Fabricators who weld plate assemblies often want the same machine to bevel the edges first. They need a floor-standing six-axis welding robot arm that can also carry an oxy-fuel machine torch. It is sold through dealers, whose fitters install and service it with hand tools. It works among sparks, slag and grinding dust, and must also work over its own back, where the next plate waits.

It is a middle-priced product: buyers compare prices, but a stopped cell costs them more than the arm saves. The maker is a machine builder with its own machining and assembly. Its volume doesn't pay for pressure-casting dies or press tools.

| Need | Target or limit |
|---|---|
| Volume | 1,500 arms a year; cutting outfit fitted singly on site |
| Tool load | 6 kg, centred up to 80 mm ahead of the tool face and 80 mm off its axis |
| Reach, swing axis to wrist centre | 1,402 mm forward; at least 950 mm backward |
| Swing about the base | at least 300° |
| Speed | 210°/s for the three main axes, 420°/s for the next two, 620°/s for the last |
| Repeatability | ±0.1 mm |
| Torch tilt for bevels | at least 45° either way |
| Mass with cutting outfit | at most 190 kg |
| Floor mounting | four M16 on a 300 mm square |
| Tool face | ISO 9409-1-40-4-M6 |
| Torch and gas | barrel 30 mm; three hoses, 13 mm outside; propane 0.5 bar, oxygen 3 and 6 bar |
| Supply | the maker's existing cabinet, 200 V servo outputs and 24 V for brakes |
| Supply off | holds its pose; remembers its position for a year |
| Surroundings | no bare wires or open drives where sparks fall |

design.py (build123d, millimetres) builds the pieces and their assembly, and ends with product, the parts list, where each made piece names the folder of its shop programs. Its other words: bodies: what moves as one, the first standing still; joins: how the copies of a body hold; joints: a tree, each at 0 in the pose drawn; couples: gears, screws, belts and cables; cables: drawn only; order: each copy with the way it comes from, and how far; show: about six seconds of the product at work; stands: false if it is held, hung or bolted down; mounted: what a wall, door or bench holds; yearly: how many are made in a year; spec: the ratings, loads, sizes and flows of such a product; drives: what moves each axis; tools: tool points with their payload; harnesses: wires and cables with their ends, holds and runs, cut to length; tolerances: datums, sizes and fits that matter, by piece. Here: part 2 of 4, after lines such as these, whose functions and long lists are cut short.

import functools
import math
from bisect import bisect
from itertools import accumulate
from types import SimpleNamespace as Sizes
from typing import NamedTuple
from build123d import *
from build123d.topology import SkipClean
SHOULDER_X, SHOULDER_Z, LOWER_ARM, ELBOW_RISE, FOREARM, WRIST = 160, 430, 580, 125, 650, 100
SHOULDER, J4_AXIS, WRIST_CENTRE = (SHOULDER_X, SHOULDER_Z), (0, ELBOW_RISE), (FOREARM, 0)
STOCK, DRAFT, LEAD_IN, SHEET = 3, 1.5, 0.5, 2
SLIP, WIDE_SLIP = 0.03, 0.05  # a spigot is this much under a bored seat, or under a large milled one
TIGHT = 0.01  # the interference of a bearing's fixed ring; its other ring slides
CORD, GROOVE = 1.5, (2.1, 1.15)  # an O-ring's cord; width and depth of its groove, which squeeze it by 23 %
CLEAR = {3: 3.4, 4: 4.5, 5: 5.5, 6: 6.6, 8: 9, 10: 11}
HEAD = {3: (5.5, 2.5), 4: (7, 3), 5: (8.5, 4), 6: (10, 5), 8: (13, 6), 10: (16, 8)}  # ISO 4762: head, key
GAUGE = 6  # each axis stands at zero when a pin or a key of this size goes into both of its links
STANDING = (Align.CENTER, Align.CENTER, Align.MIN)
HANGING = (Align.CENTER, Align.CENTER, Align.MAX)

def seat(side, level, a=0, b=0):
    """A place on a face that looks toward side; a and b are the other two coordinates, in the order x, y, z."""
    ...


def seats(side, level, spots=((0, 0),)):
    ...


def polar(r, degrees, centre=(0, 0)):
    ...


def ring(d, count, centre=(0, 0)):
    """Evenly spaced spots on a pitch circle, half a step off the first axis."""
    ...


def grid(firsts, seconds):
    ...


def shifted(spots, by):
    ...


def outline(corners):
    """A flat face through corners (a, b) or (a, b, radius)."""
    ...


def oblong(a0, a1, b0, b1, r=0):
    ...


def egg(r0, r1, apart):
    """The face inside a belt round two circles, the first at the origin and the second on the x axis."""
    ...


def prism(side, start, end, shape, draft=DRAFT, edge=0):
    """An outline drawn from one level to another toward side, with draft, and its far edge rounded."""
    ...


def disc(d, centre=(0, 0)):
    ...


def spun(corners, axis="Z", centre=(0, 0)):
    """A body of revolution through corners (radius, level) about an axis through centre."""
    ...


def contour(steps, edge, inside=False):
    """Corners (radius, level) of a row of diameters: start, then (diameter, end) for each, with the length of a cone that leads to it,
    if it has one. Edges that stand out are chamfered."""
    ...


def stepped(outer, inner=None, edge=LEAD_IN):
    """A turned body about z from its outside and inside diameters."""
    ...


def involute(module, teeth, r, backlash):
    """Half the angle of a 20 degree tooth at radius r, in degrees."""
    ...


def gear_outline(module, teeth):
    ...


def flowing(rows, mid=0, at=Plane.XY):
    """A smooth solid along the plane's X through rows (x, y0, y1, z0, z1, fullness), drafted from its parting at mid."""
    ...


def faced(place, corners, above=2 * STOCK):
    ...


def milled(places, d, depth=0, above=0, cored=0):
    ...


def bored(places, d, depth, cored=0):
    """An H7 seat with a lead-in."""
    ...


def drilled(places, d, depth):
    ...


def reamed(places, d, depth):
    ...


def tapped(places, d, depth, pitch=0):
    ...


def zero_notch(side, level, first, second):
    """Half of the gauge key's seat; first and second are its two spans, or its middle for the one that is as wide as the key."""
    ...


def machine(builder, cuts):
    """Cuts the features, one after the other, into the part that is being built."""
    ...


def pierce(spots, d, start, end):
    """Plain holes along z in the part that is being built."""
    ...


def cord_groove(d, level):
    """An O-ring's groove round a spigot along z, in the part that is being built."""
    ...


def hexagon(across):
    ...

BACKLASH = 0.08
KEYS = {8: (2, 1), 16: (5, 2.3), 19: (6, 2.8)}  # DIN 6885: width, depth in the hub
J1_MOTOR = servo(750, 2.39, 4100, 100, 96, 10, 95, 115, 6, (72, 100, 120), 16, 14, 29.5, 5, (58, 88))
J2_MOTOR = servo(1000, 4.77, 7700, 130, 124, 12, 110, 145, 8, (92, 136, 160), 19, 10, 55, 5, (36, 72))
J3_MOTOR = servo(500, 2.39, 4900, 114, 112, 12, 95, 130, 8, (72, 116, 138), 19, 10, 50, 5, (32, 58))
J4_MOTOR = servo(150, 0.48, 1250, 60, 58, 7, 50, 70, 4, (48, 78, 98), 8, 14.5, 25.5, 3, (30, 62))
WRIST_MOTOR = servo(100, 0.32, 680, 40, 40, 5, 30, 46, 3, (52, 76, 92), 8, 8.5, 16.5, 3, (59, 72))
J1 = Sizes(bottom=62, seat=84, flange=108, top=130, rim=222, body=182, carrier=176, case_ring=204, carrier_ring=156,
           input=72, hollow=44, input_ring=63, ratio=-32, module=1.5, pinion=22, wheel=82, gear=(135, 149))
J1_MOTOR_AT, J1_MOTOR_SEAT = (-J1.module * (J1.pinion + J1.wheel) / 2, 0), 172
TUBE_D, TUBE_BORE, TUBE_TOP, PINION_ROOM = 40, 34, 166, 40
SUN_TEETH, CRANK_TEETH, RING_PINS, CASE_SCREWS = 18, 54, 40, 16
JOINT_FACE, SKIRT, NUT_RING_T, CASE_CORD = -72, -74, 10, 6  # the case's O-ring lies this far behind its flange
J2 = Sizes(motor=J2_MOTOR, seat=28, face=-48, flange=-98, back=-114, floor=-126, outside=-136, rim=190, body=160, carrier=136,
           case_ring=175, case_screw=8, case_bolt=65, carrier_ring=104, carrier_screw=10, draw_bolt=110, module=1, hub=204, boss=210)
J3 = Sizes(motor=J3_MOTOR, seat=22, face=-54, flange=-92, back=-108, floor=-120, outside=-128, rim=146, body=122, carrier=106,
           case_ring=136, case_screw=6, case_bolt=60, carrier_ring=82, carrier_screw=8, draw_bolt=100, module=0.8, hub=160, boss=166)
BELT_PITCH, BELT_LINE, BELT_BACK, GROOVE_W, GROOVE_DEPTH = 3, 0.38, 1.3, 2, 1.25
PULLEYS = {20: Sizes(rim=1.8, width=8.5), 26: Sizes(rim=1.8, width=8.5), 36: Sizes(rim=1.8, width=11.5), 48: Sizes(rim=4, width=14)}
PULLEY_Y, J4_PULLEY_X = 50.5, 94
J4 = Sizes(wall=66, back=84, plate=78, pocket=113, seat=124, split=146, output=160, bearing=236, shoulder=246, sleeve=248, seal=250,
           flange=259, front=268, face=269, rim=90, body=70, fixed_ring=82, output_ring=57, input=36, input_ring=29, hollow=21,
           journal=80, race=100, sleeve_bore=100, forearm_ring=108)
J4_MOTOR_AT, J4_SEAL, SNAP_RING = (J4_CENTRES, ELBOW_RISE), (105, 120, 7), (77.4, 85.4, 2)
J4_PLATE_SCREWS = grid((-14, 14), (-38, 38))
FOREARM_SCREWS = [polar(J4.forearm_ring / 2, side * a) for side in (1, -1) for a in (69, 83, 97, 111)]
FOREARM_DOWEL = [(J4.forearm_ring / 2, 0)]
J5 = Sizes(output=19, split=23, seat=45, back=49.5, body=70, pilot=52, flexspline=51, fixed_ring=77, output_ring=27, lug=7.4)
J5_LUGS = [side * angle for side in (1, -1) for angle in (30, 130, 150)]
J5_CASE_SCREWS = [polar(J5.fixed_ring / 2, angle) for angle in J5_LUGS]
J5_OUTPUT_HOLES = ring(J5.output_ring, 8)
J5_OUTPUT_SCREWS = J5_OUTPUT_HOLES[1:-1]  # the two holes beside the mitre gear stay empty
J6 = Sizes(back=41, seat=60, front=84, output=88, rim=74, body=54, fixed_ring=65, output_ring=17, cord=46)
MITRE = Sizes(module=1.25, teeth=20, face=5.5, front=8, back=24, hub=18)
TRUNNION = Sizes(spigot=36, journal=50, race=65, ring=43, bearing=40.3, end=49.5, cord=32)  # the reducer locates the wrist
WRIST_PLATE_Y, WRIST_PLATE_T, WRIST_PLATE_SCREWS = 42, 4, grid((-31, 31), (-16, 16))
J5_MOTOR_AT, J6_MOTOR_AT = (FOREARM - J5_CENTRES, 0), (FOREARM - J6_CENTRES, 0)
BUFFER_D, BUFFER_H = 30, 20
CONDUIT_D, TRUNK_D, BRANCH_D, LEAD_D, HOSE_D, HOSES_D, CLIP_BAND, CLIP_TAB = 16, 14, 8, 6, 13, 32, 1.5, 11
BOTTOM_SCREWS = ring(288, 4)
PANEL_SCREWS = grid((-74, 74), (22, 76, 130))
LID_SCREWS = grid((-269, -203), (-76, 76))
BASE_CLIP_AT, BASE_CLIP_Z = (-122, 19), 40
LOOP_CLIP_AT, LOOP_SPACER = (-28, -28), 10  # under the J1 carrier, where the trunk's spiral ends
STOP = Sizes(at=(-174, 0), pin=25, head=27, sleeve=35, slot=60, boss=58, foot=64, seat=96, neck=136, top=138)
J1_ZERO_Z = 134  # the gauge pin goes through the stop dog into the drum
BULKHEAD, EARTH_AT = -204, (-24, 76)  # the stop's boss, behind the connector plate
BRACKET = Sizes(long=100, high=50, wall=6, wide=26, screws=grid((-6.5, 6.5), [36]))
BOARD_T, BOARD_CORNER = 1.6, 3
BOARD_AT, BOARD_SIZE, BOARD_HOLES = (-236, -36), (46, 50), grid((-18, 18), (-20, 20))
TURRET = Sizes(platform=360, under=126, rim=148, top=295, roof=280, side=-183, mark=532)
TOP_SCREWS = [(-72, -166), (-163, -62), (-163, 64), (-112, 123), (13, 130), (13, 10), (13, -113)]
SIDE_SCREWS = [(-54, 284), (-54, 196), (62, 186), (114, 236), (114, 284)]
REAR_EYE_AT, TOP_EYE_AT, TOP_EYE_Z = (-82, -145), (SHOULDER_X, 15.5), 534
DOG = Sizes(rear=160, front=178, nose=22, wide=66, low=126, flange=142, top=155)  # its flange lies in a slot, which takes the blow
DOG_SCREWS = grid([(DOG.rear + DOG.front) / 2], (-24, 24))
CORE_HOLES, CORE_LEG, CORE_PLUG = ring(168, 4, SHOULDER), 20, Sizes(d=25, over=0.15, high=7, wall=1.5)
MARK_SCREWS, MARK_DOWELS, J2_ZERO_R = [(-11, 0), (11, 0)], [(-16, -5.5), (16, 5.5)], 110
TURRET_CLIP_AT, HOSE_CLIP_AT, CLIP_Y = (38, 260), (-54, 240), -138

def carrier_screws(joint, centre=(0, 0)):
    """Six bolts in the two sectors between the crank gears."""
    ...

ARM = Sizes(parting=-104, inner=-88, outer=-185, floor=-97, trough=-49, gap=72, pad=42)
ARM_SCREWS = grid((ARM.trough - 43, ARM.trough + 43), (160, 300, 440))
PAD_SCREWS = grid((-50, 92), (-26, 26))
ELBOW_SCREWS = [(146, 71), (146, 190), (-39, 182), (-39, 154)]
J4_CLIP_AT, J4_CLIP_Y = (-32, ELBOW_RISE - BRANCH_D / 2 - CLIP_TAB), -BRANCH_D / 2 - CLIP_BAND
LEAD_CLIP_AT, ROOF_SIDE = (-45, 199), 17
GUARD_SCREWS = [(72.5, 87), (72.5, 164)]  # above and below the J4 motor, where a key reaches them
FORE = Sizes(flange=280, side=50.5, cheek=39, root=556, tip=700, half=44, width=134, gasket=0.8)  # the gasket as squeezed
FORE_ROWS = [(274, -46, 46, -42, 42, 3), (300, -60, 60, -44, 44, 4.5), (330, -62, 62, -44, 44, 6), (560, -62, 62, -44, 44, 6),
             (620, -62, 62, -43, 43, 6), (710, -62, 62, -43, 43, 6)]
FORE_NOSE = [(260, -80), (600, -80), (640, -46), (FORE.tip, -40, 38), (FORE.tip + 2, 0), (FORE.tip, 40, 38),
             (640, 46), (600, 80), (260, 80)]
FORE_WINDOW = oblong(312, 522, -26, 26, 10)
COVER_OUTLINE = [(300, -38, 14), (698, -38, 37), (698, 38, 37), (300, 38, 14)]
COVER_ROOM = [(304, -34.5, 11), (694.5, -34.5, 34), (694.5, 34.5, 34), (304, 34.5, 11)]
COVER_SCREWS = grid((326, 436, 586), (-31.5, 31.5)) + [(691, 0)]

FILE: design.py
COVER_H = FORE.width / 2 - FORE.side - FORE.gasket
FORE_CLIP_AT, FORE_CLIP_Y, FORE_PLUG_AT, J5_ZERO_Z = (326, -BRANCH_D / 2 - CLIP_TAB), J4_CLIP_Y, (540, 0), 38.5


def forearm_side(side, motor_at):
    sign, x = (1 if side == "+Y" else -1), motor_at[0]
    cuts = {
        "cover face": faced(seat(side, sign * FORE.side), oblong(284, 760, -100, 100), 4),
        "cover threads": tapped(seats(side, sign * FORE.side, COVER_SCREWS), 4, 8),
        "motor plate seat": faced(seat(side, sign * WRIST_PLATE_Y), oblong(x - 46, x + 46, -24, 24, 6), FORE.side - WRIST_PLATE_Y),
        "motor plate threads": tapped(seats(side, sign * WRIST_PLATE_Y, shifted(WRIST_PLATE_SCREWS, motor_at)), 4, 10),
    }
    return {("left " if sign > 0 else "right ") + label: cut for label, cut in cuts.items()}


LUG_POCKET = oblong(J5.body / 2 - 7, J5.fixed_ring / 2 + 4.2, -4.2, 4.2, 4.1)
FOREARM_CUTS = {
    **forearm_side("+Y", J5_MOTOR_AT),
    "reducer seat": bored(seats("+Y", FORE.side, [WRIST_CENTRE]), J5.body, FORE.side - FORE.cheek + 1),
    **{f"lug pocket {k}": faced(seat("+Y", J5.seat, *WRIST_CENTRE) * Rot(0, 0, angle), LUG_POCKET, FORE.side - J5.seat)
       for k, angle in enumerate(J5_LUGS, 1)},
    "reducer threads": tapped(seats("+Y", J5.seat, shifted(J5_CASE_SCREWS, WRIST_CENTRE)), 3, 7.5),
    "clip seat": milled(seats("+Y", FORE_CLIP_Y, [FORE_CLIP_AT]), 22, above=2),
    "clip thread": tapped(seats("+Y", FORE_CLIP_Y, [FORE_CLIP_AT]), 6, 12),
    **forearm_side("-Y", J6_MOTOR_AT),
    "bearing seat": bored(seats("-Y", -FORE.side, [WRIST_CENTRE]), TRUNNION.race + TIGHT, FORE.side - FORE.cheek + 1),
    "upper screw seat": faced(seat("+Z", FORE.half + 0.5), oblong(FORE.flange, 320, -70, 70), 21),
    "plug seat": milled(seats("+Z", FORE.half - 1, [FORE_PLUG_AT]), 14, above=2),
    "plug thread": tapped(seats("+Z", FORE.half - 1, [FORE_PLUG_AT]), 6, 12),
    "J4 zero notch": zero_notch("+Z", 61, (J4.face - 10, FORE.flange + 10), 0),
    "J5 zero notch": zero_notch("+Z", J5_ZERO_Z, FOREARM, (-47, -32)),
    "lower screw seat": faced(seat("-Z", -FORE.half - 0.5), oblong(FORE.flange, 320, -70, 70), 21),
    "flange face": faced(seat("-X", J4.face), oblong(-130, 130, -130, 130), 5),
    "shaft seat": bored(seats("-X", J4.face), J4.journal, 4, cored=36),
    "screw holes": drilled(seats("-X", J4.face, FOREARM_SCREWS), CLEAR[5], 13),
    "dowel hole": reamed(seats("-X", J4.face, FOREARM_DOWEL), 5, 6),
}


def up_and_down(high, shape, draft=DRAFT):
    """A plan outline drawn up and down from the parting at z = 0."""
    return prism("+Z", 0, high, shape, draft) + prism("-Z", 0, -high, shape, draft)


@functools.cache
def forearm_skin():
    gap = FORE.cheek + 1.2
    slot = [(FORE.root - 1.2, -gap, 24), (740, -gap), (740, gap), (FORE.root - 1.2, gap, 24)]
    with BuildPart() as skin:
        add(flowing(FORE_ROWS))
        add(up_and_down(60, oblong(250, 740, -FORE.side - STOCK, FORE.side + STOCK)), mode=Mode.INTERSECT)
        add(prism("-Y", 70, -70, FORE_NOSE, 0), mode=Mode.INTERSECT)
        add([prism("-Z", 46, 0, slot), prism("+Z", -46, 0, slot)], mode=Mode.SUBTRACT)
        add(prism("+X", J4.face - 6, FORE.flange + 6, disc(128), 0) & up_and_down(65, oblong(J4.face - 4.5, FORE.flange + 3, -70, 70)))
    return skin.part


@functools.cache
def forearm_room():
    """The motor room, with a window to each side and two bridges for each motor plate"""
    x, z = FORE_CLIP_AT
    with BuildPart() as room:
        motors = oblong(-40, 40, -38.5, 38.5, 11)
        add([prism("+X", 316, FORE.root - 10, motors, 0), prism("-X", 316, 288, motors, 9)])
        add(prism("+Z", 26, 40, disc(18, FORE_PLUG_AT), 0), mode=Mode.SUBTRACT)
        add(prism("+Y", -FORE.side - 4, FORE.side + 4, FORE_WINDOW, 0))
        add(spun([(0, J4.face - 5), (20, J4.face - 5), (20, 278), (33, 286), (33, 307), (0, 307)], "X"))
        for side, sign, (centre, _) in (("+Y", 1, J5_MOTOR_AT), ("-Y", -1, J6_MOTOR_AT)):
            for a in (centre - 31, centre + 31):
                add(prism(side, sign * (WRIST_PLATE_Y - 14), sign * (WRIST_PLATE_Y + 2), oblong(a - 7, a + 7, -40, 40), 0),
                    mode=Mode.SUBTRACT)
        add(prism("+Y", -26, FORE_CLIP_Y - 3, oblong(x - 9, x + 9, -48, z + 9, 8), 0), mode=Mode.SUBTRACT)
        add(prism("+Y", FORE_CLIP_Y - 4, FORE_CLIP_Y + 2, disc(15, FORE_CLIP_AT)), mode=Mode.SUBTRACT)
    return room.part


def make_forearm():
    with BuildPart() as forearm:
        add(forearm_skin())
        add(forearm_room(), mode=Mode.SUBTRACT)
        machine(forearm, FOREARM_CUTS)
    return forearm.part


COVER_HEAD = 9.5
COVER_CUTS = {
    "gasket face": faced(seat("-Z", 0), oblong(240, 760, -100, 100), 1.5),
    "counterbores": milled(seats("+Z", COVER_H, COVER_SCREWS), 7.6, COVER_H - COVER_HEAD),
    "screw holes": drilled(seats("+Z", COVER_HEAD, COVER_SCREWS), CLEAR[4], COVER_HEAD + 0.3),
}


@functools.cache
def cover_skin():
    with BuildPart() as skin:
        add(prism("+Z", -1.5, COVER_H, COVER_OUTLINE, 2, 6))
        hollow = prism("+Z", -2, COVER_H - 3, COVER_ROOM, 2.5, 3)
        add(hollow - [prism("-Z", COVER_H, -3, disc(12, spot), 2.5) for spot in COVER_SCREWS], mode=Mode.SUBTRACT)
    return skin.part


def make_forearm_cover():
    with BuildPart() as cover:
        add(cover_skin())
        machine(cover, COVER_CUTS)
    return cover.part


BODY = Sizes(barrel=41, half=37.5, nose=37.5, wall=14.5)
WRIST_INLET, WRIST_OUTLET = (seats(side, way * (BODY.barrel - 1), [(0, -4)]) for side, way in (("-Z", -1), ("+Z", 1)))
WRIST_CUTS = {
    "left face": faced(seat("+Y", BODY.half), oblong(-100, 120, -100, 100), 4),
    "J5 case clearance": milled(seats("+Y", BODY.half), J5.body + 1, BODY.half - J5.split + 1, cored=14),
    "J5 reducer seat": bored(seats("+Y", J5.split - 1), J5.pilot, J5.split - 1 - J5.output, cored=14),
    "J5 screw holes": drilled(seats("+Y", J5.output, J5_OUTPUT_SCREWS), CLEAR[4], J5.output - BODY.wall + 1),
    "right face": faced(seat("-Y", -BODY.half), oblong(-100, 120, -100, 100), 4),
    "trunnion seat": bored(seats("-Y", -BODY.half), TRUNNION.spigot, BODY.half + BODY.wall, cored=14),
    "trunnion threads": tapped(seats("-Y", -BODY.half, ring(TRUNNION.ring, 6)), 3, 11),
    "nose face": faced(seat("+X", J6.seat), oblong(-100, 100, -100, 100), 4),
    "J6 reducer seat": bored(seats("+X", J6.seat), J6.body, J6.seat - J6.back + 1, cored=26),
    "J6 threads": tapped(seats("+X", J6.seat, ring(J6.fixed_ring, 6)), 4, 10),
    "inlet face": milled(WRIST_INLET, 16, above=2),
    "inlet": tapped(WRIST_INLET, 10, 9, pitch=1),
    "outlet face": milled(WRIST_OUTLET, 16, above=2),
    "outlet": tapped(WRIST_OUTLET, 10, 9, pitch=1),
    "J5 zero notch": zero_notch("+Z", J5_ZERO_Z, 0, (-48, -29)),
    "J6 zero notch": zero_notch("+Y", BODY.half - 3, (J6.seat - 10, J6.seat + 10), 0),  # the gauge sits on the tool flange's dowel
}


@functools.cache
def wrist_skin():
    side, nose = BODY.half + 3.5, J6.seat + 3.5
    with BuildPart() as skin:
        add(prism("+Y", -side - 1, side + 1, disc(2 * BODY.barrel), 0))
        add(spun([(0, 0), (BODY.nose - 2, 0), (BODY.nose - 2, 40), (BODY.nose, 44), (BODY.nose, nose + 1), (0, nose + 1)], "X"))
        add(up_and_down(45, oblong(-50, nose, -side, side), 2.2), mode=Mode.INTERSECT)
    return skin.part


@functools.cache
def wrist_room():
    """The mitre gears' grease room; a spigot with an O-ring shuts each of its three sides"""
    end, wall, floor = BODY.half + 4, BODY.wall - 2, J5.split + 1
    with BuildPart() as room:
        add(spun([(0, -end), (16, -end), (16, -22), (34, -22, 5), (34, wall, 5), (8, wall), (8, floor), (33, floor, 3), (33, end),
                  (0, end)], "Y"))
        add(spun([(0, 0), (15, 0), (15, J6.back + 1), (25, J6.back + 1, 3), (25, J6.seat + 4), (0, J6.seat + 4)], "X"))
    return room.part


def make_wrist_body():
    with BuildPart() as wrist:
        add(wrist_skin())
        add(wrist_room(), mode=Mode.SUBTRACT)
        machine(wrist, WRIST_CUTS)
    return wrist.part


# ---------------------------------------------------------------- Gears, shafts and pulleys
def keyway(bore, start, end, play=0.0):
    width, depth = KEYS[bore]
    return prism("+Z", start, end, oblong(0, bore / 2 + depth - 5 * play, play / 2 - width / 2, width / 2 - play / 2), 0)


def tooth_gaps(module, teeth, start, end, turned=False):
    """What the hob takes; a tooth lies on the x axis, or a gap if the wheel is turned by half a step."""
    gaps = Face(Wire.make_circle(module * (teeth + 4) / 2), [gear_outline(module, teeth).outer_wire()])
    return Pos(0, 0, start) * Rot(0, 0, turned * 180 / teeth) * Solid.extrude(gaps, (0, 0, end - start))


PINION_TEETH = (J1_MOTOR_SEAT - J1.gear[1] - 1, J1_MOTOR_SEAT - J1.gear[0])
PINION = ((J1_MOTOR.shoulder, (28, PINION_TEETH[0]), (J1.module * (J1.pinion + 2), PINION_TEETH[1])),
          (J1_MOTOR.shoulder, (J1_MOTOR.shaft, J1_MOTOR.tip + 0.5), (21, PINION_TEETH[1])))


def make_j1_pinion():
    with BuildPart() as pinion:
        add(stepped(*PINION))
        add([tooth_gaps(J1.module, J1.pinion, *PINION_TEETH, turned=True), keyway(J1_MOTOR.shaft, 0, PINION_TEETH[1])], mode=Mode.SUBTRACT)
    return pinion.part


INPUT_TOP, J1_SEAL = J1.top + 3, (TUBE_D, 52, 7)
CENTRE_GEAR = ((J1.top + 0.5, (82, J1.gear[0]), (J1.module * (J1.wheel + 2), J1.gear[1])),
               (J1.top + 0.5, (J1.input, INPUT_TOP), (J1.hollow, J1.gear[1] - J1_SEAL[2]), (J1_SEAL[1], J1.gear[1])))
CENTRE_GEAR_CUTS = {
    "counterbores": milled(seats("+Z", J1.gear[1], ring(J1.input_ring, 6)), 8, 4.5),
    "screw holes": drilled(seats("+Z", J1.gear[1] - 4.5, ring(J1.input_ring, 6)), CLEAR[4], 12),
}


def make_centre_gear():
    with BuildPart() as gear:
        add(stepped(*CENTRE_GEAR))
        machine(gear, CENTRE_GEAR_CUTS)
        add(tooth_gaps(J1.module, J1.wheel, *J1.gear, turned=True), mode=Mode.SUBTRACT)
    return gear.part


# The keyway of an input gear is 1.5 bores long, and runs out in an undercut; the plain bore behind that centres the shaft's tip.
SUN_KEYWAY, SUN_UNDERCUT = 28, Sizes(d=26, wide=7)


def sun_steps(joint):
    """Hub, stem, the hob's run-out and the teeth, measured from the motor's face."""
    motor, end = joint.motor, joint.seat - joint.back + 9
    tip, neck = joint.module * (SUN_TEETH + 2), joint.module * (SUN_TEETH - 3)
    return (motor.shoulder, (32, motor.tip + 12), (tip, end - 22), (neck, end - 10), (tip, end))


def sun_cuts(joint):
    """A bolt through the gear draws it square against the shoulder of the motor's shaft."""
    motor, end, guide = joint.motor, sun_steps(joint)[-1][1], 55
    return {
        "bore": bored(seats("-Z", motor.shoulder), motor.shaft, motor.tip - motor.shoulder + 6),
        "bolt way": drilled(seats("-Z", motor.shoulder), 9, end - motor.shoulder - guide),
        "bolt hole": drilled(seats("+Z", end), CLEAR[motor.end_screw], guide + 1),
    }


def sun_gear(joint):
    motor, steps, run_out = joint.motor, sun_steps(joint), joint.motor.shoulder + SUN_KEYWAY
    with BuildPart() as gear:
        add(stepped((*steps[:2], steps[-1]), edge=0.3))
        add(spun(oblong(steps[3][0] / 2, steps[1][0] / 2, steps[2][1], steps[3][1])), mode=Mode.SUBTRACT)
        machine(gear, sun_cuts(joint))
        pierce([(0, 0)], SUN_UNDERCUT.d, run_out, run_out + SUN_UNDERCUT.wide)
        add(keyway(motor.shaft, 0, run_out + 2), mode=Mode.SUBTRACT)
        add(tooth_gaps(joint.module, SUN_TEETH, steps[-2][1], steps[-1][1]), mode=Mode.SUBTRACT)
    return gear.part


def make_j2_input_gear():
    return sun_gear(J2)


def make_j3_input_gear():
    return sun_gear(J3)


def turned_piece(steps, cuts=None):
    with BuildPart() as piece:
        add(stepped(*steps))
        if cuts:
            machine(piece, cuts)
    return piece.part


# A cone leads the lip seal on to its hardened and ground track; the end above that is pressed into the turret.
TUBE_FOOT = J1.bottom + 8
CABLE_TUBE = ((TUBE_FOOT, (TUBE_D - 2, J1.gear[0]), (TUBE_D, TUBE_TOP - 13, 4), (TUBE_D + 0.04, TUBE_TOP)),
              (TUBE_FOOT, (TUBE_BORE, TUBE_TOP)))


def make_cable_tube():
    return turned_piece(CABLE_TUBE)


# The liner stands out of both ends of the tube, so that the harness touches no edge of metal.
J1_LINER = ((J1.bottom - 4, (42, TUBE_FOOT), (TUBE_BORE + 0.1, TUBE_FOOT + 15), (TUBE_BORE - 0.2, TUBE_TOP + 13, 2)),
            (J1.bottom - 4, (38, J1.bottom - 3), (30, TUBE_TOP + 13, 8)))


def make_j1_liner():
    return turned_piece(J1_LINER)


STOP_PIN = ((STOP.foot, (STOP.pin - 0.4, STOP.foot + 1), (STOP.pin + 0.045, STOP.neck, 2), (STOP.head, STOP.top)),)


def make_stop_pin():
    return turned_piece(STOP_PIN)


J4_SHAFT = ((J4.output - 3, (40 - SLIP, J4.output), (J4.journal - 2, J4.bearing - 9), (J4.journal + TIGHT, J4.shoulder, 3),
             (J4.journal + 5, J4.sleeve), (J4.sleeve_bore + 0.06, J4.flange), (118, J4.face), (J4.journal - SLIP, J4.face + 3)),
            (J4.output - 3, (20, J4.output + 10), (68, J4.face + 3)))
SNAP_GROOVE = (J4.bearing - SNAP_RING[2] - 0.1, J4.bearing)
LINER_SCREWS = ring(29, 2)
J4_SHAFT_CUTS = {
    "liner threads": tapped(seats("-Z", J4.output - 3, LINER_SCREWS), 3, 14.5),
    "screw holes": drilled(seats("-Z", J4.output, ring(J4.output_ring, 8)), CLEAR[4], 11),
    "forearm threads": tapped(seats("+Z", J4.face, FOREARM_SCREWS), 5, 12),
    "dowel hole": reamed(seats("+Z", J4.face, FOREARM_DOWEL), 5, 6),
}


def make_j4_shaft():
    outer, inner = contour(J4_SHAFT[0], LEAD_IN), contour(J4_SHAFT[1], LEAD_IN, True)
    inner[2:4] = [(inner[2][0], inner[3][1])]  # the liner's collar lies on this edge, which stays square
    with BuildPart() as shaft:
        add(spun(outer + inner[::-1]))
        add(spun(oblong(SNAP_RING[0] / 2, J4.journal, *SNAP_GROOVE)), mode=Mode.SUBTRACT)
        machine(shaft, J4_SHAFT_CUTS)
    return shaft.part


# The lip seal of J4 runs on this hardened and ground ring, and is led on to it by a cone.
SEAL_SLEEVE = ((J4.sleeve, (J4_SEAL[0] - 2, J4.sleeve + 0.5), (J4_SEAL[0], J4.flange, 1.5)), (J4.sleeve, (J4.sleeve_bore, J4.flange)), 0.3)


def make_seal_sleeve():
    return turned_piece(SEAL_SLEEVE)


# The liner reaches back through the elbow's wall, so that the harness touches no metal where it twists.
LINER = ((J4.wall - 4, (19.4, J4.output - 3), (19.9, J4.output + 10), (38, J4.output + 13)), (J4.wall - 4, (16, J4.output + 13)))
LINER_CUTS = {"screw holes": drilled(seats("+Z", J4.output + 13, LINER_SCREWS), CLEAR[3], 4)}


def make_cable_liner():
    return turned_piece(LINER, LINER_CUTS)


def pulley_d(teeth):
    return round(teeth * BELT_PITCH / math.pi - 2 * BELT_LINE, 2)


def pulley_steps(teeth):
    size = PULLEYS[teeth]
    bore = (0, (J4.input, 2), (J4.hollow, size.width)) if teeth == 48 else (0, (8, size.width))
    return (0, (round(pulley_d(teeth)) + 4, size.rim), (pulley_d(teeth), size.width)), bore


J4_PULLEY_CUTS = {"screw holes": drilled(seats("+Z", PULLEYS[48].width, ring(J4.input_ring, 4)), CLEAR[3], 13)}


def pulley(teeth):
    """Each pulley has one rim. The two of the J4 pair face each other, and a wrist motor's pulley gets a second, loose one."""
    size = PULLEYS[teeth]
    with BuildPart() as wheel:
        add(stepped(*pulley_steps(teeth), edge=0.3))
        with BuildSketch(Plane.XY.offset(size.rim)):
            with PolarLocations(pulley_d(teeth) / 2 - GROOVE_DEPTH + GROOVE_W, teeth):
                SlotOverall(2 * GROOVE_W, GROOVE_W)
        extrude(amount=size.width, mode=Mode.SUBTRACT)
        if teeth == 48:
            machine(wheel, J4_PULLEY_CUTS)
        else:
            add(keyway(8, 0, size.width), mode=Mode.SUBTRACT)
    return wheel.part


def make_pulley_20():
    return pulley(20)


def make_pulley_26():
    return pulley(26)


def make_pulley_36():
    return pulley(36)


def make_pulley_48():
    return pulley(48)


def make_pulley_rim():
    return plate(disc(pulley_steps(20)[0][1][0]), 0.8, [([(0, 0)], 3.2)])


SHAFT_BEARINGS, SHAFT_SEAL = (MITRE.back + 1, TRUNNION.end - 5), (10, 14, 3)
SHAFT_SEAL_Z = SHAFT_BEARINGS[1] - SHAFT_SEAL[2] - 1
SHAFT_FLOAT = 0.15  # the bearing at the gear takes its thrust; the one at the pulley slides, this far off its shoulder
TRUNNION_STEPS = ((SHAFT_BEARINGS[0], (TRUNNION.spigot - SLIP, BODY.half), (TRUNNION.journal + TIGHT, TRUNNION.bearing + 7),
                   (54, TRUNNION.end)),
                  (SHAFT_BEARINGS[0], (16 - TIGHT, SHAFT_BEARINGS[0] + 5), (12.5, SHAFT_SEAL_Z),
                   (SHAFT_SEAL[1], SHAFT_BEARINGS[1] - SHAFT_FLOAT), (16 + TIGHT, TRUNNION.end)))
TRUNNION_CUTS = {
    "counterbores": milled(seats("+Z", TRUNNION.end, ring(TRUNNION.ring, 6)), 6, 2),
    "screw holes": drilled(seats("+Z", TRUNNION.end - 2, ring(TRUNNION.ring, 6)), CLEAR[3], TRUNNION.end - BODY.half - 1.5),
}


def make_trunnion():
    with BuildPart() as trunnion:
        add(turned_piece(TRUNNION_STEPS, TRUNNION_CUTS))
        cord_groove(TRUNNION.spigot, TRUNNION.cord)
    return trunnion.part


PULLEY_END = PULLEY_Y + PULLEYS[20].width
BEVEL_SHAFT = (MITRE.front + 0.5, (8, SHAFT_BEARINGS[0] + 5), (SHAFT_SEAL[0], SHAFT_BEARINGS[1]), (8, PULLEY_END - 0.5))
BEVEL_SHAFT_KEYS, KEY_LENGTH, KEYSEAT_FLOOR = (17, PULLEY_Y + 3.5), 6, 2.8
BEVEL_SHAFT_CUTS = {"gear thread": tapped(seats("-Z", BEVEL_SHAFT[0]), 3, 8), "pulley thread": tapped(seats("+Z", PULLEY_END - 0.5), 3, 8)}


def make_bevel_shaft():
    with BuildPart() as shaft:
        add(stepped(BEVEL_SHAFT, edge=0.3))
        machine(shaft, BEVEL_SHAFT_CUTS)
        with BuildSketch(Plane.YZ.offset(KEYSEAT_FLOOR)):
            with Locations([(0, z) for z in BEVEL_SHAFT_KEYS]):
                SlotOverall(KEY_LENGTH, KEYS[8][0], rotation=90)
        extrude(amount=2, mode=Mode.SUBTRACT)
    return shaft.part


# ISO 9409-1-40-4-M6
FLANGE_SCREWS, FLANGE_DOWEL = ring(40, 4), [(20, 0)]
TOOL_FLANGE = ((J6.output - 2, (56, WRIST - 6), (50, WRIST)), (J6.output - 2, (46, J6.output), (5, WRIST - 8), (25, WRIST)))
TOOL_FLANGE_CUTS = {
    "screw holes": drilled(seats("+Z", WRIST - 8, ring(J6.output_ring, 6)), CLEAR[4], 5),
    "tool threads": tapped(seats("+Z", WRIST, FLANGE_SCREWS), 6, 8.5),
    "dowel hole": reamed(seats("+Z", WRIST, FLANGE_DOWEL), 6, 7),
}


def make_tool_flange():
    return turned_piece(TOOL_FLANGE, TOOL_FLANGE_CUTS)


# ---------------------------------------------------------------- Torch mount and small blocks
LINK_Z, LINK_T, TORCH_AT, TORCH_D, BLOCK_END = 25, 10, (-54, 20), 30, 146
LINK_SCREWS, PIVOT, LOCK = [(111, 0), (135, 0)], (205, -1), (205, -19)
TORCH_BLOCK = ((WRIST - 3, (25 - 3 * SLIP, WRIST), (60, BLOCK_END)),)
TORCH_BLOCK_CUTS = {
    "dowel hole": reamed(seats("-Z", WRIST, FLANGE_DOWEL), 6, 6),
    "counterbores": milled(seats("+Z", BLOCK_END, FLANGE_SCREWS), 11, 8),
    "screw holes": drilled(seats("+Z", BLOCK_END - 8, FLANGE_SCREWS), CLEAR[6], 39),
    "link face": faced(seat("+Y", LINK_Z), oblong(-80, 80, 40, 210), 5),
    "link threads": tapped(seats("+Y", LINK_Z, [(y, x) for x, y in LINK_SCREWS]), 6, 13),
}


def make_torch_block():
    return turned_piece(TORCH_BLOCK, TORCH_BLOCK_CUTS)


def plate(corners, thickness, holes=(), windows=()):
    """A flat piece from its outline, groups of holes (spots, diameter) and windows."""
    with BuildPart() as flat:
        with BuildSketch():
            add(corners if isinstance(corners, Face) else outline(corners))
            for window in windows:
                add(outline(window), mode=Mode.SUBTRACT)
            for spots, d in holes:
                with Locations(spots):
                    Circle(d / 2, mode=Mode.SUBTRACT)
        extrude(amount=thickness)
    return flat.part


def make_torch_link():
    corners = [(101, -18, 3), (146, -18, 3), (156, -10, 8), (182, -10, 8), (190, -29, 5), (221, -29, 5), (221, 15, 14), (156, 15, 8),
               (146, 22, 3), (101, 22, 3)]
    return plate(corners, LINK_T, [(LINK_SCREWS, CLEAR[6]), ([PIVOT], 10), ([LOCK], 6)])


def milled_block(box, cuts):
    with BuildPart() as block:
        with Locations(box[0]):
            Box(*(high - low for low, high in zip(*box)), align=Align.MIN)
        machine(block, cuts)
    return block.part


CLAMP_TOP, CLAMP_SCREWS, SLIT = LINK_Z + 2 * LINK_T, [(194, -78), (216, -78)], 2
CLAMP_BOX = ((184, -87, -3), (226, 14, CLAMP_TOP))
CLAMP_CUTS = {
    "link step": faced(seat("-Z", LINK_Z + LINK_T), oblong(150, 260, -31, 50), 38),
    "torch seat": bored(seats("+X", CLAMP_BOX[1][0], [TORCH_AT]), TORCH_D, 43),
    "pivot hole": drilled(seats("+Z", CLAMP_TOP, [PIVOT]), CLEAR[10], LINK_T + 1),
    "lock hole": drilled(seats("+Z", CLAMP_TOP, [LOCK]), CLEAR[6], LINK_T + 1),
    "clamp holes": drilled(seats("+Z", CLAMP_TOP, CLAMP_SCREWS), CLEAR[6], CLAMP_TOP - TORCH_AT[1]),
    "clamp threads": tapped(seats("+Z", TORCH_AT[1], CLAMP_SCREWS), 6, 17),
}


def make_torch_clamp():
    with BuildPart() as clamp:
        add(milled_block(CLAMP_BOX, CLAMP_CUTS))
        with Locations((PIVOT[0], *TORCH_AT)):
            Box(60, 40, SLIT, align=(Align.CENTER, Align.MAX, Align.CENTER), mode=Mode.SUBTRACT)
    return clamp.part


DOG_BOX = ((DOG.rear, WIDE_SLIP - DOG.wide / 2, DOG.low), (DOG.front, DOG.wide / 2 - WIDE_SLIP, DOG.top))
DOG_CUTS = {
    **{f"{name} of the nose": faced(seat("-Z", DOG.flange), oblong(140, 200, *sorted((way * DOG.nose / 2, way * DOG.wide))),
                                    DOG.flange - DOG.low) for name, way in (("left", 1), ("right", -1))},
    "counterbores": milled(seats("-Z", DOG.flange, DOG_SCREWS), 14, 8),
    "screw holes": drilled(seats("-Z", DOG.flange + 8, DOG_SCREWS), CLEAR[8], 5.5),
    "zero hole": reamed(seats("+X", DOG.front, [(0, J1_ZERO_Z)]), GAUGE, DOG.front - DOG.rear + 1),
}


def make_stop_dog():
    return milled_block(DOG_BOX, DOG_CUTS)


MARK_BOX = ((-20, -10, 0), (20, 10, 15))
MARK_CUTS = {
    "counterbores": milled(seats("+Z", 15, MARK_SCREWS), 9.5, 6),
    "screw holes": drilled(seats("+Z", 9, MARK_SCREWS), CLEAR[5], 9.5),
    "dowel holes": reamed(seats("-Z", 0, MARK_DOWELS), 4, 5),
    "zero hole": reamed(seats("+Y", MARK_BOX[1][1], [(0, SHOULDER_Z + J2_ZERO_R - TURRET.mark)]), GAUGE, 21),
}


def make_zero_block():
    return milled_block(MARK_BOX, MARK_CUTS)


GUARD_BOX = ((68, ROOF_SIDE, 81.5), (J4.plate, ROOF_SIDE + 8, 171))
GUARD_CUTS = {
    "counterbores": milled(seats("+Y", ROOF_SIDE + 8, GUARD_SCREWS), 6, 4),
    "screw holes": drilled(seats("+Y", ROOF_SIDE + 4, GUARD_SCREWS), CLEAR[3], 4.5),
}


def make_belt_guard():
    """It closes the slit between the elbow's wall and the J4 motor plate, which slides under it"""
    return milled_block(GUARD_BOX, GUARD_CUTS)


# ---------------------------------------------------------------- Covers and plates
PANEL_T, SOCKETS, SOCKET_SCREWS = 4, [(-30, 58), (30, 58)], grid((-16, 16), (-41.5, 41.5))  # size 10 B: 83 x 32
GROMMET_AT, GROMMET_D, GAS_PORT_AT = (-10, 80), 20, (10, 258)
# Screws in tapped holes of the covers, for the user's cable clips.
SIDE_SPARES, ARM_COVER_SPARES, ELBOW_SPARES = [(62, 268)], grid((ARM.trough - 18, ARM.trough + 18), (195, 412)), [(22, 122), (62, 96)]


def make_bottom_plate():
    return plate(disc(299), SHEET, [(BOTTOM_SCREWS, CLEAR[4])])


BRACKET_THREAD = (BASE_CLIP_AT[0] - BULKHEAD + BRACKET.wall, 0)
BRACKET_CUTS = {
    "screw holes": drilled(seats("-X", 0, [(b, a) for a, b in BRACKET.screws]), CLEAR[5], BRACKET.wall + 1),
    "clip thread": tapped(seats("-Y", 0, [BRACKET_THREAD]), 6, BRACKET.wall + 1),
}


def make_cable_bracket():
    """It carries the harness's first clip under the reducer, and comes out through the connector box"""
    with BuildPart() as bracket:
        with BuildSketch():
            Rectangle(BRACKET.long, BRACKET.wall, align=Align.MIN)
            Rectangle(BRACKET.wall, BRACKET.high, align=Align.MIN)
        extrude(amount=BRACKET.wide / 2, both=True)
        machine(bracket, BRACKET_CUTS)
    return bracket.part


def make_battery_lid():
    return plate(oblong(-276, -195, -84, 84, 6), SHEET, [(LID_SCREWS, CLEAR[4])])


def make_connector_plate():
    threads = [spot for centre in SOCKETS for spot in shifted(SOCKET_SCREWS, centre)]
    windows = [oblong(y - 17.5, y + 17.5, z - 33, z + 33, 3) for y, z in SOCKETS]
    return plate(oblong(-83, 83, 4, 144, 6), PANEL_T, [(PANEL_SCREWS, CLEAR[5]), (threads, 4)], windows)

def make_turret_cover():
    """It slides on from behind: a fork goes round the conduit, and a slot over the J2 motor's lead."""
    x, y = GROMMET_AT
    slot = [(22, y + 5, 2), (x, y + 5), (x, y - 5), (22, y - 5, 2)]
    fork = [(120, -135, 4), (58, -135, 12), (58, -161, 12), (120, -161, 4)]
    corners = [(120, -182, 4), (-71, -182, 6), (-107, -134, 20), (-126, -129, 3), (-128, -86, 8), (-173, -84, 4), (-177, 0), (-173, 80, 4),
               (-132, 84, 8), (-130, 127, 4), (-60, 139, 40), (22, 139, 4), *slot, (22, -104, 4), (120, -104, 4), *fork]
    return plate(corners, SHEET, [(TOP_SCREWS, CLEAR[5]), ([GROMMET_AT], GROMMET_D), ([REAR_EYE_AT], CLEAR[10])])


def make_turret_side_cover():
    corners = [(-68, 176, 6), (70, 176, 10), (122, 226, 14), (122, TURRET.top, 6), (-68, TURRET.top, 6)]
    return plate(corners, SHEET, [(SIDE_SCREWS, CLEAR[5]), ([GAS_PORT_AT], 16.5), ([HOSE_CLIP_AT], CLEAR[6]), (SIDE_SPARES, 4)])


def make_arm_cover():
    x = ARM.trough
    side = [(22, 160, 12), (28, 146, 4), (51, 146, 6), (51, 454, 6), (28, 454, 4), (22, 440, 12)]
    corners = [(x + a, *rest) for a, *rest in side] + [(x - a, *rest) for a, *rest in side[::-1]]
    return plate(corners, SHEET, [(ARM_SCREWS, CLEAR[5]), (ARM_COVER_SPARES, 4)])


def make_elbow_cover():
    corners = [(80, 62, 12), (155, 62, 10), (155, 200, 10), (-49, 191, 10), (-49, 148, 12)]
    return plate(corners, SHEET, [(ELBOW_SCREWS, CLEAR[5]), (ELBOW_SPARES, 4)])


def nut_ring(joint):
    """The lower arm's screws pass through the plain holes of the reducer's case and end in this ring"""
    holes = [([(0, 0)], joint.body + 0.8), (ring(joint.case_ring, CASE_SCREWS), joint.case_screw)]
    return plate(disc(joint.rim + 2), NUT_RING_T, holes)


def make_j2_nut_ring():
    return nut_ring(J2)


def make_j3_nut_ring():
    return nut_ring(J3)


def motor_plate(motor, corners, thickness, screws):
    """The slots let the motor slide to tension its belt"""
    slots = [oblong(a - 4.5, a + 4.5, b - 2.25, b + 2.25, 2.25) for a, b in screws]
    return plate(corners, thickness, [([(0, 0)], motor.pilot + 0.4), (ring(motor.circle, 4), motor.screw)], slots)


def make_j4_motor_plate():
    corners = [(-42, -45, 4), (24, -45, 6), (36, -26, 8), (36, 26, 8), (24, 45, 6), (-42, 45, 4)]  # it also guards the belt
    return motor_plate(J4_MOTOR, corners, J4.back - J4.plate, J4_PLATE_SCREWS)


def make_wrist_motor_plate():
    return motor_plate(WRIST_MOTOR, oblong(-40, 40, -23, 23, 6), WRIST_PLATE_T, WRIST_PLATE_SCREWS)


GASKET_SHEET = 1


def make_cover_gasket():
    with BuildPart() as gasket:
        with BuildSketch():
            add(outline(COVER_OUTLINE))
            add(outline(COVER_ROOM), mode=Mode.SUBTRACT)
            with Locations(COVER_SCREWS):
                Circle(5.5)
                Circle(CLEAR[4] / 2, mode=Mode.SUBTRACT)
        extrude(amount=GASKET_SHEET)
    return gasket.part


# ---------------------------------------------------------------- Hose boom, in the frame of the pad
# The boom's rear end is short, to clear the base when the arm reaches backward
BOOM = Sizes(foot=6, post=25, tube=22, wall=2, z=252, rear=-200, front=830, saddle=5)
HOSE_BOX = Sizes(x=-13, y=-27.5, long=50, wide=30, low=118, high=244)
COUPLINGS_Z, HANGERS_X, HANGER = (228, 186, 144), (330, 672), Sizes(wire=5, stem=24, eye=20, straight=5, curl=100)


def tube(d, wall, start, end):
    return stepped((start, (d, end)), (start, (d - 2 * wall, end)), 0)


def make_boom_foot():
    return plate(oblong(-64, 106, -39, 39, 5), BOOM.foot, [(PAD_SCREWS, CLEAR[8]), ([(0, 0)], 8)])


def make_boom_post():
    with BuildPart() as post:
        add(tube(BOOM.post, BOOM.wall + 1, BOOM.foot, BOOM.z - BOOM.saddle))
        with Locations(seat("+X", 0, 0, BOOM.z)):
            Cylinder(BOOM.tube / 2, 2 * BOOM.post, mode=Mode.SUBTRACT)
    return post.part


def make_boom():
    with BuildPart() as boom:
        add(tube(BOOM.tube, BOOM.wall, BOOM.rear, BOOM.front))
    return boom.part


def make_hose_box():
    with BuildPart() as box:
        with BuildSketch(Plane.XY.offset(HOSE_BOX.low)):
            RectangleRounded(HOSE_BOX.long, HOSE_BOX.wide, 2 * BOOM.wall)
            offset(amount=-BOOM.wall, mode=Mode.SUBTRACT)
        extrude(amount=HOSE_BOX.high - HOSE_BOX.low)
        with Locations([seat("+X", 0, 0, z) for z in COUPLINGS_Z]):
            Cylinder(7.25, 2 * HOSE_BOX.long, mode=Mode.SUBTRACT)
    return box.part


def make_hose_hanger():
    """A stem that hangs from z = 0 and curls into an open eye."""
    r, drop = HANGER.eye, HANGER.stem + HANGER.eye
    with BuildPart() as hanger:
        with BuildLine(Plane.YZ):
            Line((0, 0), (0, -drop))
            CenterArc((r, -drop), r, 180, 180)
            Line((2 * r, -drop), (2 * r, HANGER.straight - drop))
            CenterArc((r, HANGER.straight - drop), r, 0, HANGER.curl)
        with BuildSketch():
            Circle(HANGER.wire / 2)
        sweep()
    return hanger.part


# A bar under two screws of the arm's cover carries a third hanger. The hoses slide through it, on the robot's right of arm and turret,
# and so stay out of the gap that J2 closes at its rear stop
GUIDE = Sizes(front=0, rear=-228, z=ARM_SCREWS[-1][1], wide=20, thick=4, lap=20)
GUIDE_SCREWS = [spot for spot in ARM_SCREWS if spot[1] == GUIDE.z]


def make_hose_guide():
    corners = oblong(GUIDE.rear, GUIDE.front, GUIDE.z - GUIDE.wide / 2, GUIDE.z + GUIDE.wide / 2, 4)
    return plate(corners, GUIDE.thick, [(GUIDE_SCREWS, CLEAR[5])])


# ---------------------------------------------------------------- Bought: motors, about z, the flange face at z = 0
def motor_section(motor, across):
    """The housing's square, with its corners relieved for the flange screws."""
    half, relief = across / 2, motor.circle / math.sqrt(8) - HEAD[motor.screw][0] * 0.62
    corner = [(half, relief - across * 0.05, across * 0.03), (relief, relief, across * 0.05), (relief - across * 0.05, half, across * 0.03)]
    return [(*polar(math.hypot(a, b), math.degrees(math.atan2(b, a)) + 90 * k), r) for k in range(4) for a, b, r in corner]


def rotor_steps(motor, play=0):
    """Encoder disc, brake disc and magnet drum on their shaft; with play, the room round them."""
    stator, brake, end = motor.lengths
    journal, wide = motor.shaft + 3 + play / 10, motor.body / 2 + play
    disc_z = -(stator + brake) / 2
    return (-brake - 7 - play, (wide * 0.8, -brake - 5 + play), (journal, disc_z - 2 - play), (wide * 1.2, disc_z + 2 + play),
            (journal, 8 - stator - play), (wide, -motor.flange - 4 + play), (journal, motor.shoulder + play))


def socket_seat(motor, k):
    """The mouth of the power (0) or encoder (1) socket; a wrist motor has leads, which leave along its side."""
    if motor is WRIST_MOTOR:
        return seat("-X", -8, -motor.body / 2 - 2.8, -motor.sockets[k])
    return seat("-X", -motor.body / 2 - 10, 0, -motor.sockets[k])


def motor_part(motor, part):
    stator, brake, end = motor.lengths
    front, back = {"stator": (0, stator), "brake": (stator, brake), "encoder": (brake, end)}[part]
    with BuildPart() as housing:
        if part == "encoder":
            add(prism("-Z", -front, -back, oblong(*(v * motor.body for v in (-0.38, 0.34, -0.34, 0.34, 0.28))), 4, motor.body / 20))
        else:
            add(prism("-Z", -front, -back, motor_section(motor, motor.body - (part == "stator")), 0, motor.body / 60 * (part == "brake")))
        if part == "stator":
            half = motor.square / 2
            add(prism("-Z", 0, -motor.flange, oblong(-half, half, -half, half, motor.square * 0.17 - 3.2), 0))
            add(stepped((-1, (motor.pilot - SLIP, motor.spigot))))
            pierce(ring(motor.circle, 4), CLEAR[motor.screw], -motor.flange, 0)
        for k, z in enumerate(motor.sockets):
            if front < z < back:
                with Locations(socket_seat(motor, k)):
                    Box(*((5.8, 15, 16) if motor is WRIST_MOTOR else (18, 18, 11)), align=HANGING)
        add(stepped(rotor_steps(motor, 1), edge=0), mode=Mode.SUBTRACT)
    return housing.part


def shaft_end(shaft, shoulder, tip, screw):
    """A keyed shaft end with its centre thread, in the part that is being built."""
    add(stepped((shoulder - 1, (shaft - 0.01, tip)), edge=0.3))
    add(keyway(shaft, shoulder + 1, min(tip, shoulder + SUN_KEYWAY - 1) - 1, 0.02))
    pierce([(0, 0)], screw, tip - 3 * screw, tip)


def motor_rotor(motor):
    with BuildPart() as rotor:
        add(stepped(rotor_steps(motor), edge=0))
        shaft_end(motor.shaft, motor.shoulder, motor.tip, motor.end_screw)
    return rotor.part


# ---------------------------------------------------------------- Bought: reducers
O_RINGS = {"J1 carrier": 136, "J2 carrier": 122, "J3 carrier": 96, "J5 output": 40,
           "Large motor": J2_MOTOR.pilot, "Small motor": J3_MOTOR.pilot,
           **{name: spigot - 2 * CORD for name, spigot in (("J2 case", J2.body), ("J3 case", J3.body), ("J6 case", J6.body),
                                                           ("Trunnion", TRUNNION.spigot))}}


def o_ring_groove(name, level):
    r = (O_RINGS[name] + CORD) / 2
    add(spun(oblong(r - GROOVE[0] / 2, r + GROOVE[0] / 2, level - GROOVE[1], level + GROOVE[1])), mode=Mode.SUBTRACT)


def o_ring(name):
    with BuildPart() as seal:
        Torus((O_RINGS[name] + CORD) / 2, CORD / 2)
    return seal.part


def make_j1_reducer_case():
    with BuildPart() as case:
        add(stepped((J1.bottom + 2, (J1.body - WIDE_SLIP, J1.seat), (J1.rim, J1.flange), (J1.body, J1.top - 6)),
                    (J1.bottom + 2, (J1.carrier + 0.07, 86), (170.1, 106), (J1.carrier + 0.07, J1.top - 6))))
        pierce(ring(J1.case_ring, 8), CLEAR[10], J1.seat, J1.flange)
    return case.part


def make_j1_reducer_carrier():
    with BuildPart() as carrier:
        add(stepped((J1.bottom, (J1.carrier - SLIP, 85.95), (170, 106.05), (J1.carrier - WIDE_SLIP, J1.top)),
                    (J1.bottom, (J1.hollow, 99.95), (J1.input + 10.1, 112.05), (J1.input + 0.07, J1.top))))
        pierce(ring(J1.carrier_ring, 8), CLEAR[10], J1.bottom, J1.top)
        pierce(ring(J1.carrier_ring, 8), 17, J1.bottom, J1.bottom + 5)
        pierce([LOOP_CLIP_AT], 6, J1.bottom, J1.bottom + 12)
        o_ring_groove("J1 carrier", J1.top)
    return carrier.part


def make_j1_reducer_input():
    with BuildPart() as sleeve:
        add(stepped((100, (J1.input + 10, 112), (J1.input - SLIP, INPUT_TOP)), (100, (J1.hollow, INPUT_TOP))))
        pierce(ring(J1.input_ring, 6), 4, INPUT_TOP - 12, INPUT_TOP)
    return sleeve.part


def cranks(joint):
    return [(side * joint.module * (SUN_TEETH + CRANK_TEETH) / 2, 0) for side in (1, -1)]


def cycloid_case(joint):
    bore, end = joint.carrier + 0.07, joint.face - 7
    with BuildPart() as case:
        add(stepped((joint.back, (joint.body - WIDE_SLIP, joint.flange), (joint.rim, SKIRT), (joint.body, end)),
                    (joint.back, (bore, joint.flange), (joint.carrier - 9.9, SKIRT), (bore, end))))
        pierce(ring(joint.case_ring, CASE_SCREWS), CLEAR[joint.case_screw], joint.flange, SKIRT)
        cord_groove(joint.body, joint.flange - CASE_CORD)
    return case.part


def crank_steps(joint, play=0):
    d, collar = 18 * joint.module + play, joint.carrier - 13 - 2 * cranks(joint)[0][0] + play
    return (joint.back - 2, (d, joint.flange - play), (collar, SKIRT + play), (d, joint.face - 6 + play))


def cycloid_carrier(name, joint):
    d, spigot = joint.carrier - SLIP, joint.carrier - WIDE_SLIP
    with BuildPart() as carrier:
        add(stepped((joint.back, (d, joint.flange - 0.05), (joint.carrier - 10, SKIRT + 0.05), (d, joint.face - 6),
                     (spigot, joint.face)), (joint.back, (joint.module * 26, joint.face))))
        add([Pos(*spot) * stepped(crank_steps(joint, 0.1), edge=0) for spot in cranks(joint)], mode=Mode.SUBTRACT)
        pierce(carrier_screws(joint), CLEAR[joint.carrier_screw], joint.back, joint.face)
        o_ring_groove(f"{name} carrier", joint.face)
    return carrier.part


def cycloid_crank(joint):
    with BuildPart() as crank:
        add(stepped(crank_steps(joint), edge=0))
        extrude(Pos(0, 0, joint.back - 9) * Rot(0, 0, 180 / CRANK_TEETH) * gear_outline(joint.module, CRANK_TEETH), 8)
    return crank.part


def make_j4_reducer_case():
    with BuildPart() as case:
        add(stepped((J4.pocket + 1, (J4.rim - SLIP, J4.seat), (J4.body, J4.split)),
                    (J4.pocket + 1, (J4.input + 0.07, J4.seat - 0.05), (50.1, 136), (64.1, J4.split - 3), (58.1, J4.split))))
        pierce(ring(J4.fixed_ring, 8), CLEAR[4], J4.pocket, J4.seat)
    return case.part


def make_j4_reducer_output():
    with BuildPart() as output:
        add(stepped((136.05, (64, J4.split - 3.05), (58, J4.split + 0.5), (J4.body, J4.output)),
                    (136.05, (30.1, J4.output - 4), (40, J4.output))))
        pierce(ring(J4.output_ring, 8), 4, J4.output - 11, J4.output)
    return output.part


def make_j4_wave_generator():
    start = J4_PULLEY_X + PULLEYS[48].width - 2
    with BuildPart() as generator:
        add(stepped((start, (J4.input - SLIP, J4.seat), (50, 135.9), (30, J4.output - 6)), (start, (J4.hollow, J4.output - 6))))
        pierce(ring(J4.input_ring, 4), 3, start, start + 10)
    return generator.part


def make_j5_reducer_case():
    """The crossed rollers' outer ring, the circular spline and the input cover."""
    bore = J5.pilot + 0.07
    with BuildPart() as case:
        add(stepped((J5.split, (J5.body - SLIP, J5.back)), (J5.split, (bore, 25), (58.1, 31), (bore, J5.seat), (11.1, J5.back))))
        with BuildSketch(Plane.XY.offset(J5.seat)):
            for angle in J5_LUGS:
                with Locations(polar(J5.fixed_ring / 2 - 3, angle)):
                    SlotOverall(J5.lug + 6, J5.lug, rotation=angle)
        extrude(amount=J5.back - J5.seat)
        pierce(J5_CASE_SCREWS, CLEAR[3], J5.seat, J5.back)
    return case.part


def make_j5_reducer_output():
    """The rollers' inner ring, with the flexspline on it."""
    with BuildPart() as output:
        add(stepped((J5.output, (J5.pilot - SLIP, 25.05), (58, 30.95), (J5.flexspline, J5.seat - 0.05)), edge=0.3))
        pierce([(0, 0)], J5.flexspline - 1.9, 35.95, J5.seat)
        pierce(J5_OUTPUT_HOLES, 4, J5.output, J5.output + 9)
        o_ring_groove("J5 output", J5.output)
    return output.part


def make_j5_wave_generator():
    with BuildPart() as generator:
        add(stepped((36, (J5.flexspline - 2, J5.seat - 0.1), (11, PULLEY_Y))))
        shaft_end(8, PULLEY_Y, PULLEY_END - 0.5, 3)
    return generator.part


def make_j6_reducer_case():
    with BuildPart() as case:
        add(stepped((J6.back, (J6.body - SLIP, J6.seat), (J6.rim, J6.front)),
                    (J6.back, (11.1, 45), (46.07, 70), (52.1, 78), (46.07, J6.front)), 1))
        pierce(ring(J6.fixed_ring, 6), CLEAR[4], J6.seat, J6.front)
        pierce(ring(J6.fixed_ring, 6), 7.5, J6.front - 6, J6.front)
        cord_groove(J6.body, J6.cord)
    return case.part


def make_j6_reducer_output():
    with BuildPart() as output:
        add(stepped((46, (46 - SLIP, 70.05), (52, 77.95), (46 - SLIP, J6.output))))
        pierce([(0, 0)], 40.1, 45, 55.05)
        pierce(ring(J6.output_ring, 6), 4, J6.output - 10, J6.output)
    return output.part


def make_j6_wave_generator():
    """Its z runs backward from the wrist centre."""
    with BuildPart() as generator:
        add(stepped((-55, (40, -45.05), (11, -MITRE.back - 1))))
        shaft_end(8, -MITRE.back - 1, -MITRE.front - 0.5, 3)
    return generator.part


def make_mitre_gear():
    """A stock gear; the apex of its cones is the origin."""
    cone, virtual = MITRE.module * MITRE.teeth / math.sqrt(2), MITRE.teeth * math.sqrt(2)
    heights = [v * MITRE.module for v in (-1.5, -0.7, 0, 0.5, 1)]
    flank = [polar(cone + h, involute(MITRE.module, virtual, cone + h, BACKLASH), (-cone, 0)) for h in heights]
    profile, toe, root = flank + [(a, -b) for a, b in flank[::-1]], 1 - MITRE.face / cone, 1.25 * MITRE.module
    heel = ((cone - root) / math.sqrt(2), (cone + root) / math.sqrt(2))
    ends = [Rot(0, 45, 0) * Pos(0, 0, cone * f) * outline([(a * f, b * f) for a, b in profile]).outer_wire() for f in (toe, 1)]
    tooth = Solid.make_loft(ends, ruled=True)
    with BuildPart() as gear:
        add(spun([(4, MITRE.front), (heel[0] * MITRE.front / heel[1], MITRE.front), (heel[0] * 1.02, heel[1] * 1.02), (MITRE.hub / 2, 16),
                  (MITRE.hub / 2, MITRE.back), (5.2, MITRE.back), (5.2, MITRE.back + 1), (4, MITRE.back + 1)]))
        add([Rot(0, 0, k * 360 / MITRE.teeth) * tooth for k in range(MITRE.teeth)])
        add(keyway(8, 0, 30), mode=Mode.SUBTRACT)
    return gear.part


def belt(driven, driver, centres, width):
    """Drawn by its back, which lies on the pulleys' tips."""
    radii = [pulley_d(teeth) / 2 + 0.02 for teeth in (driven, driver)]
    with BuildPart() as loop:
        extrude(egg(*(r + BELT_BACK for r in radii), centres) - egg(*radii, centres), width)
    return loop.part


# ---------------------------------------------------------------- Bought: standard parts
def bearing_ring(bore, outside, width, inner, balls=False):
    split, track, play = bore + 0.325 * (outside - bore), bore + 0.75 * (outside - bore), 0 if inner else 0.05
    collar = [(split + 2 * play, width / 4 - play), (track + 2 * play, 3 * width / 4 + play)] if balls else []
    race = (0, *collar, (split + 2 * play, width))
    return turned_piece((race, (0, (bore, width))) if inner else ((0, (outside, width)), race))


def lip_seal(shaft, outside, width):
    """Its open side, at z = 0, faces the grease."""
    r, rim, unit = shaft / 2, outside / 2, min(1, (outside - shaft) / 12)
    lip = [(r + unit, width), (r, 2.5 * unit), (r, 1.5 * unit), (r + 2 * unit, unit), (r + 2.5 * unit, width - 2 * unit)]
    with BuildPart() as seal:
        add(spun([(rim, 0), (rim, width), *lip, (rim - 1.5 * unit, width - 2 * unit), (rim - 1.5 * unit, 0)]))
    return seal.part


def cap_screw(d, length):
    head, key = HEAD[d]
    with BuildPart() as screw:
        add(spun([(0, -length), (d / 2 - 0.4, -length), (d / 2, 0.4 - length), (d / 2, 0), (head / 2, 0), (head / 2, 0.9 * d),
                  (head / 2 - 0.09 * d, d), (0, d)]))
        add(prism("+Z", 0.45 * d, d, hexagon(key), 0), mode=Mode.SUBTRACT)
    return screw.part


def make_hexagon_screw():
    with BuildPart() as screw:
        extrude(outline(hexagon(16)), 6.4)
        Cylinder(5, 16, align=HANGING)
    return screw.part


def make_end_screw():
    with BuildPart() as screw:
        add(spun([(0, -8), (1.5, -8), (1.5, 0), (2.85, 0), (2.85, 0.3), (1.4, 1.65), (0, 1.65)]))
        add(prism("+Z", 0.6, 2, hexagon(2), 0), mode=Mode.SUBTRACT)
    return screw.part


def socket_plug(d, length, key):
    with BuildPart() as plug:
        add(stepped((-length, (d, 0))))
        add(prism("-Z", 0, -length / 2, hexagon(key), 0), mode=Mode.SUBTRACT)
    return plug.part


def washer(bore, outside, thickness):
    with BuildPart() as flat:
        add(tube(outside, (outside - bore) / 2, 0, thickness))
    return flat.part


def make_snap_ring():
    with BuildPart() as snap:
        add(washer(*SNAP_RING))
        Box(SNAP_RING[1], 4, 3 * SNAP_RING[2], align=(Align.MIN, Align.CENTER, Align.CENTER), mode=Mode.SUBTRACT)
    return snap.part


def make_core_plug():
    """A cup, with its rim at z = 0."""
    with BuildPart() as cup:
        add(prism("-Z", 0, -CORE_PLUG.high, disc(CORE_PLUG.d + CORE_PLUG.over), 0, 2))
        pierce([(0, 0)], CORE_PLUG.d - 2 * CORE_PLUG.wall, CORE_PLUG.wall - CORE_PLUG.high, 0)
    return cup.part


def dowel(d, length):
    """Ground to m6."""
    return turned_piece(((0, (d + 0.01, length)),))


def make_key():
    with BuildPart() as key:
        with BuildSketch():
            SlotOverall(KEY_LENGTH, KEYS[8][0], rotation=90)
        extrude(amount=KEYS[8][0])
    return key.part


def post(d, across, height, stud):
    with BuildPart() as spacer:
        extrude(outline(hexagon(across)), height)
        Cylinder(d / 2, stud, align=HANGING)
        pierce([(0, 0)], d, height - 2 * d, height)
    return spacer.part


def nut(d, across, height):
    return plate(hexagon(across), height, [([(0, 0)], d)])


def make_buffer():
    with BuildPart() as pad:
        add(prism("+Z", 0, BUFFER_H, disc(BUFFER_D), 0, 3))
        Cylinder(4, 13, align=HANGING)
    return pad.part


def make_eye_bolt():
    with BuildPart() as eye:
        Cone(12.5, 9, 8, align=STANDING)
        Cylinder(5, 17, align=HANGING)
        with Locations(seat("+Y", 0, 0, 23.5)):
            Torus(17.5, 5)
    return eye.part


def clip_centre(d):
    return (d / 2 + CLIP_TAB, 0, d / 2 + CLIP_BAND)


def p_clip(d):
    """The screw stands at the origin, and the bundle runs along y."""
    with BuildPart() as clip:
        extrude(outline(oblong(-7, clip_centre(d)[0], -6, 6)), 2)
        with Locations(Pos(*clip_centre(d)) * Rot(90, 0, 0)):
            Cylinder(d / 2 + CLIP_BAND, 12)
            Cylinder(d / 2, 12, mode=Mode.SUBTRACT)
        pierce([(0, 0)], CLEAR[6], 0, 2)
    return clip.part


def make_grommet():
    """It is slit, and goes on over the lead."""
    lip = GROMMET_D + 6
    with BuildPart() as grommet:
        add(stepped((-2.5, (lip, 0), (GROMMET_D, SHEET), (lip, SHEET + 2.5)), (-2.5, (11, SHEET + 2.5))))
        Box(lip, 0.2, 20, align=(Align.MAX, Align.CENTER, Align.CENTER), mode=Mode.SUBTRACT)
    return grommet.part


GLAND_H = 22


def make_gland():
    with BuildPart() as gland:
        add(stepped((-8, (12, 5.5)), edge=0))
        extrude(outline(hexagon(15)), 3.5)
        add(prism("+Z", 5.5, GLAND_H, disc(16.8), 0, 4))
        pierce([(0, 0)], 6.5, -8, GLAND_H)
    return gland.part


def make_socket():
    with BuildPart() as socket:
        extrude(outline(oblong(-21.5, 21.5, -46.5, 46.5, 4)), 4)
        extrude(outline(oblong(-20, 20, -35, 35, 4)), 26)
        extrude(outline(oblong(-17, 17, -32, 32, 3)), -PANEL_T - 6)
        pierce(SOCKET_SCREWS, CLEAR[4], 0, 4)
    return socket.part


def make_hood():
    with BuildPart() as hood:
        add(prism("+Z", 26, 78, oblong(-21.5, 21.5, -36.5, 36.5, 8), 2, 5))
        add(prism("+Z", 78, 86, hexagon(30), 0))
        add(prism("+Z", 86, 98, disc(28), 0, 5))
        with Locations([seat("+X", 0, y, 36) for y in (-20, 20)]):
            Cylinder(4, 51)
    return hood.part


BATTERY_D, BOARD_POST, CLIP_POST = 26, 8, 80


def make_battery():
    return turned_piece(((-25, (BATTERY_D, 25)),))


def make_battery_board():
    x, y = BOARD_SIZE[0] / 2, BOARD_SIZE[1] / 2
    return plate(oblong(-x, x, -y, y, BOARD_CORNER), BOARD_T, [(BOARD_HOLES, 3.2)])


def make_gas_port():
    with BuildPart() as port:
        extrude(outline(hexagon(22)), 12)
        Cylinder(8, 12, align=HANGING)
        add(prism("+Z", 7, 12, hexagon(7), 0), mode=Mode.SUBTRACT)
    return port.part


TAIL = Sizes(long=18, neck=8, collar=2, barb=7.4, root=6.6, bore=5)  # for hose 6.3 x 13


def hose_tail():
    """A neck for the ferrule's collar, and four barbs."""
    levels = range(TAIL.collar, TAIL.long, 4)
    barbs = [corner for z in levels for corner in ((TAIL.root / 2, z), (TAIL.root / 2, z + 1), (TAIL.barb / 2, z + 1))]
    return spun([(0, 0), (TAIL.neck / 2, 0), (TAIL.neck / 2, TAIL.collar), *barbs, (TAIL.root / 2, TAIL.long), (0, TAIL.long)])
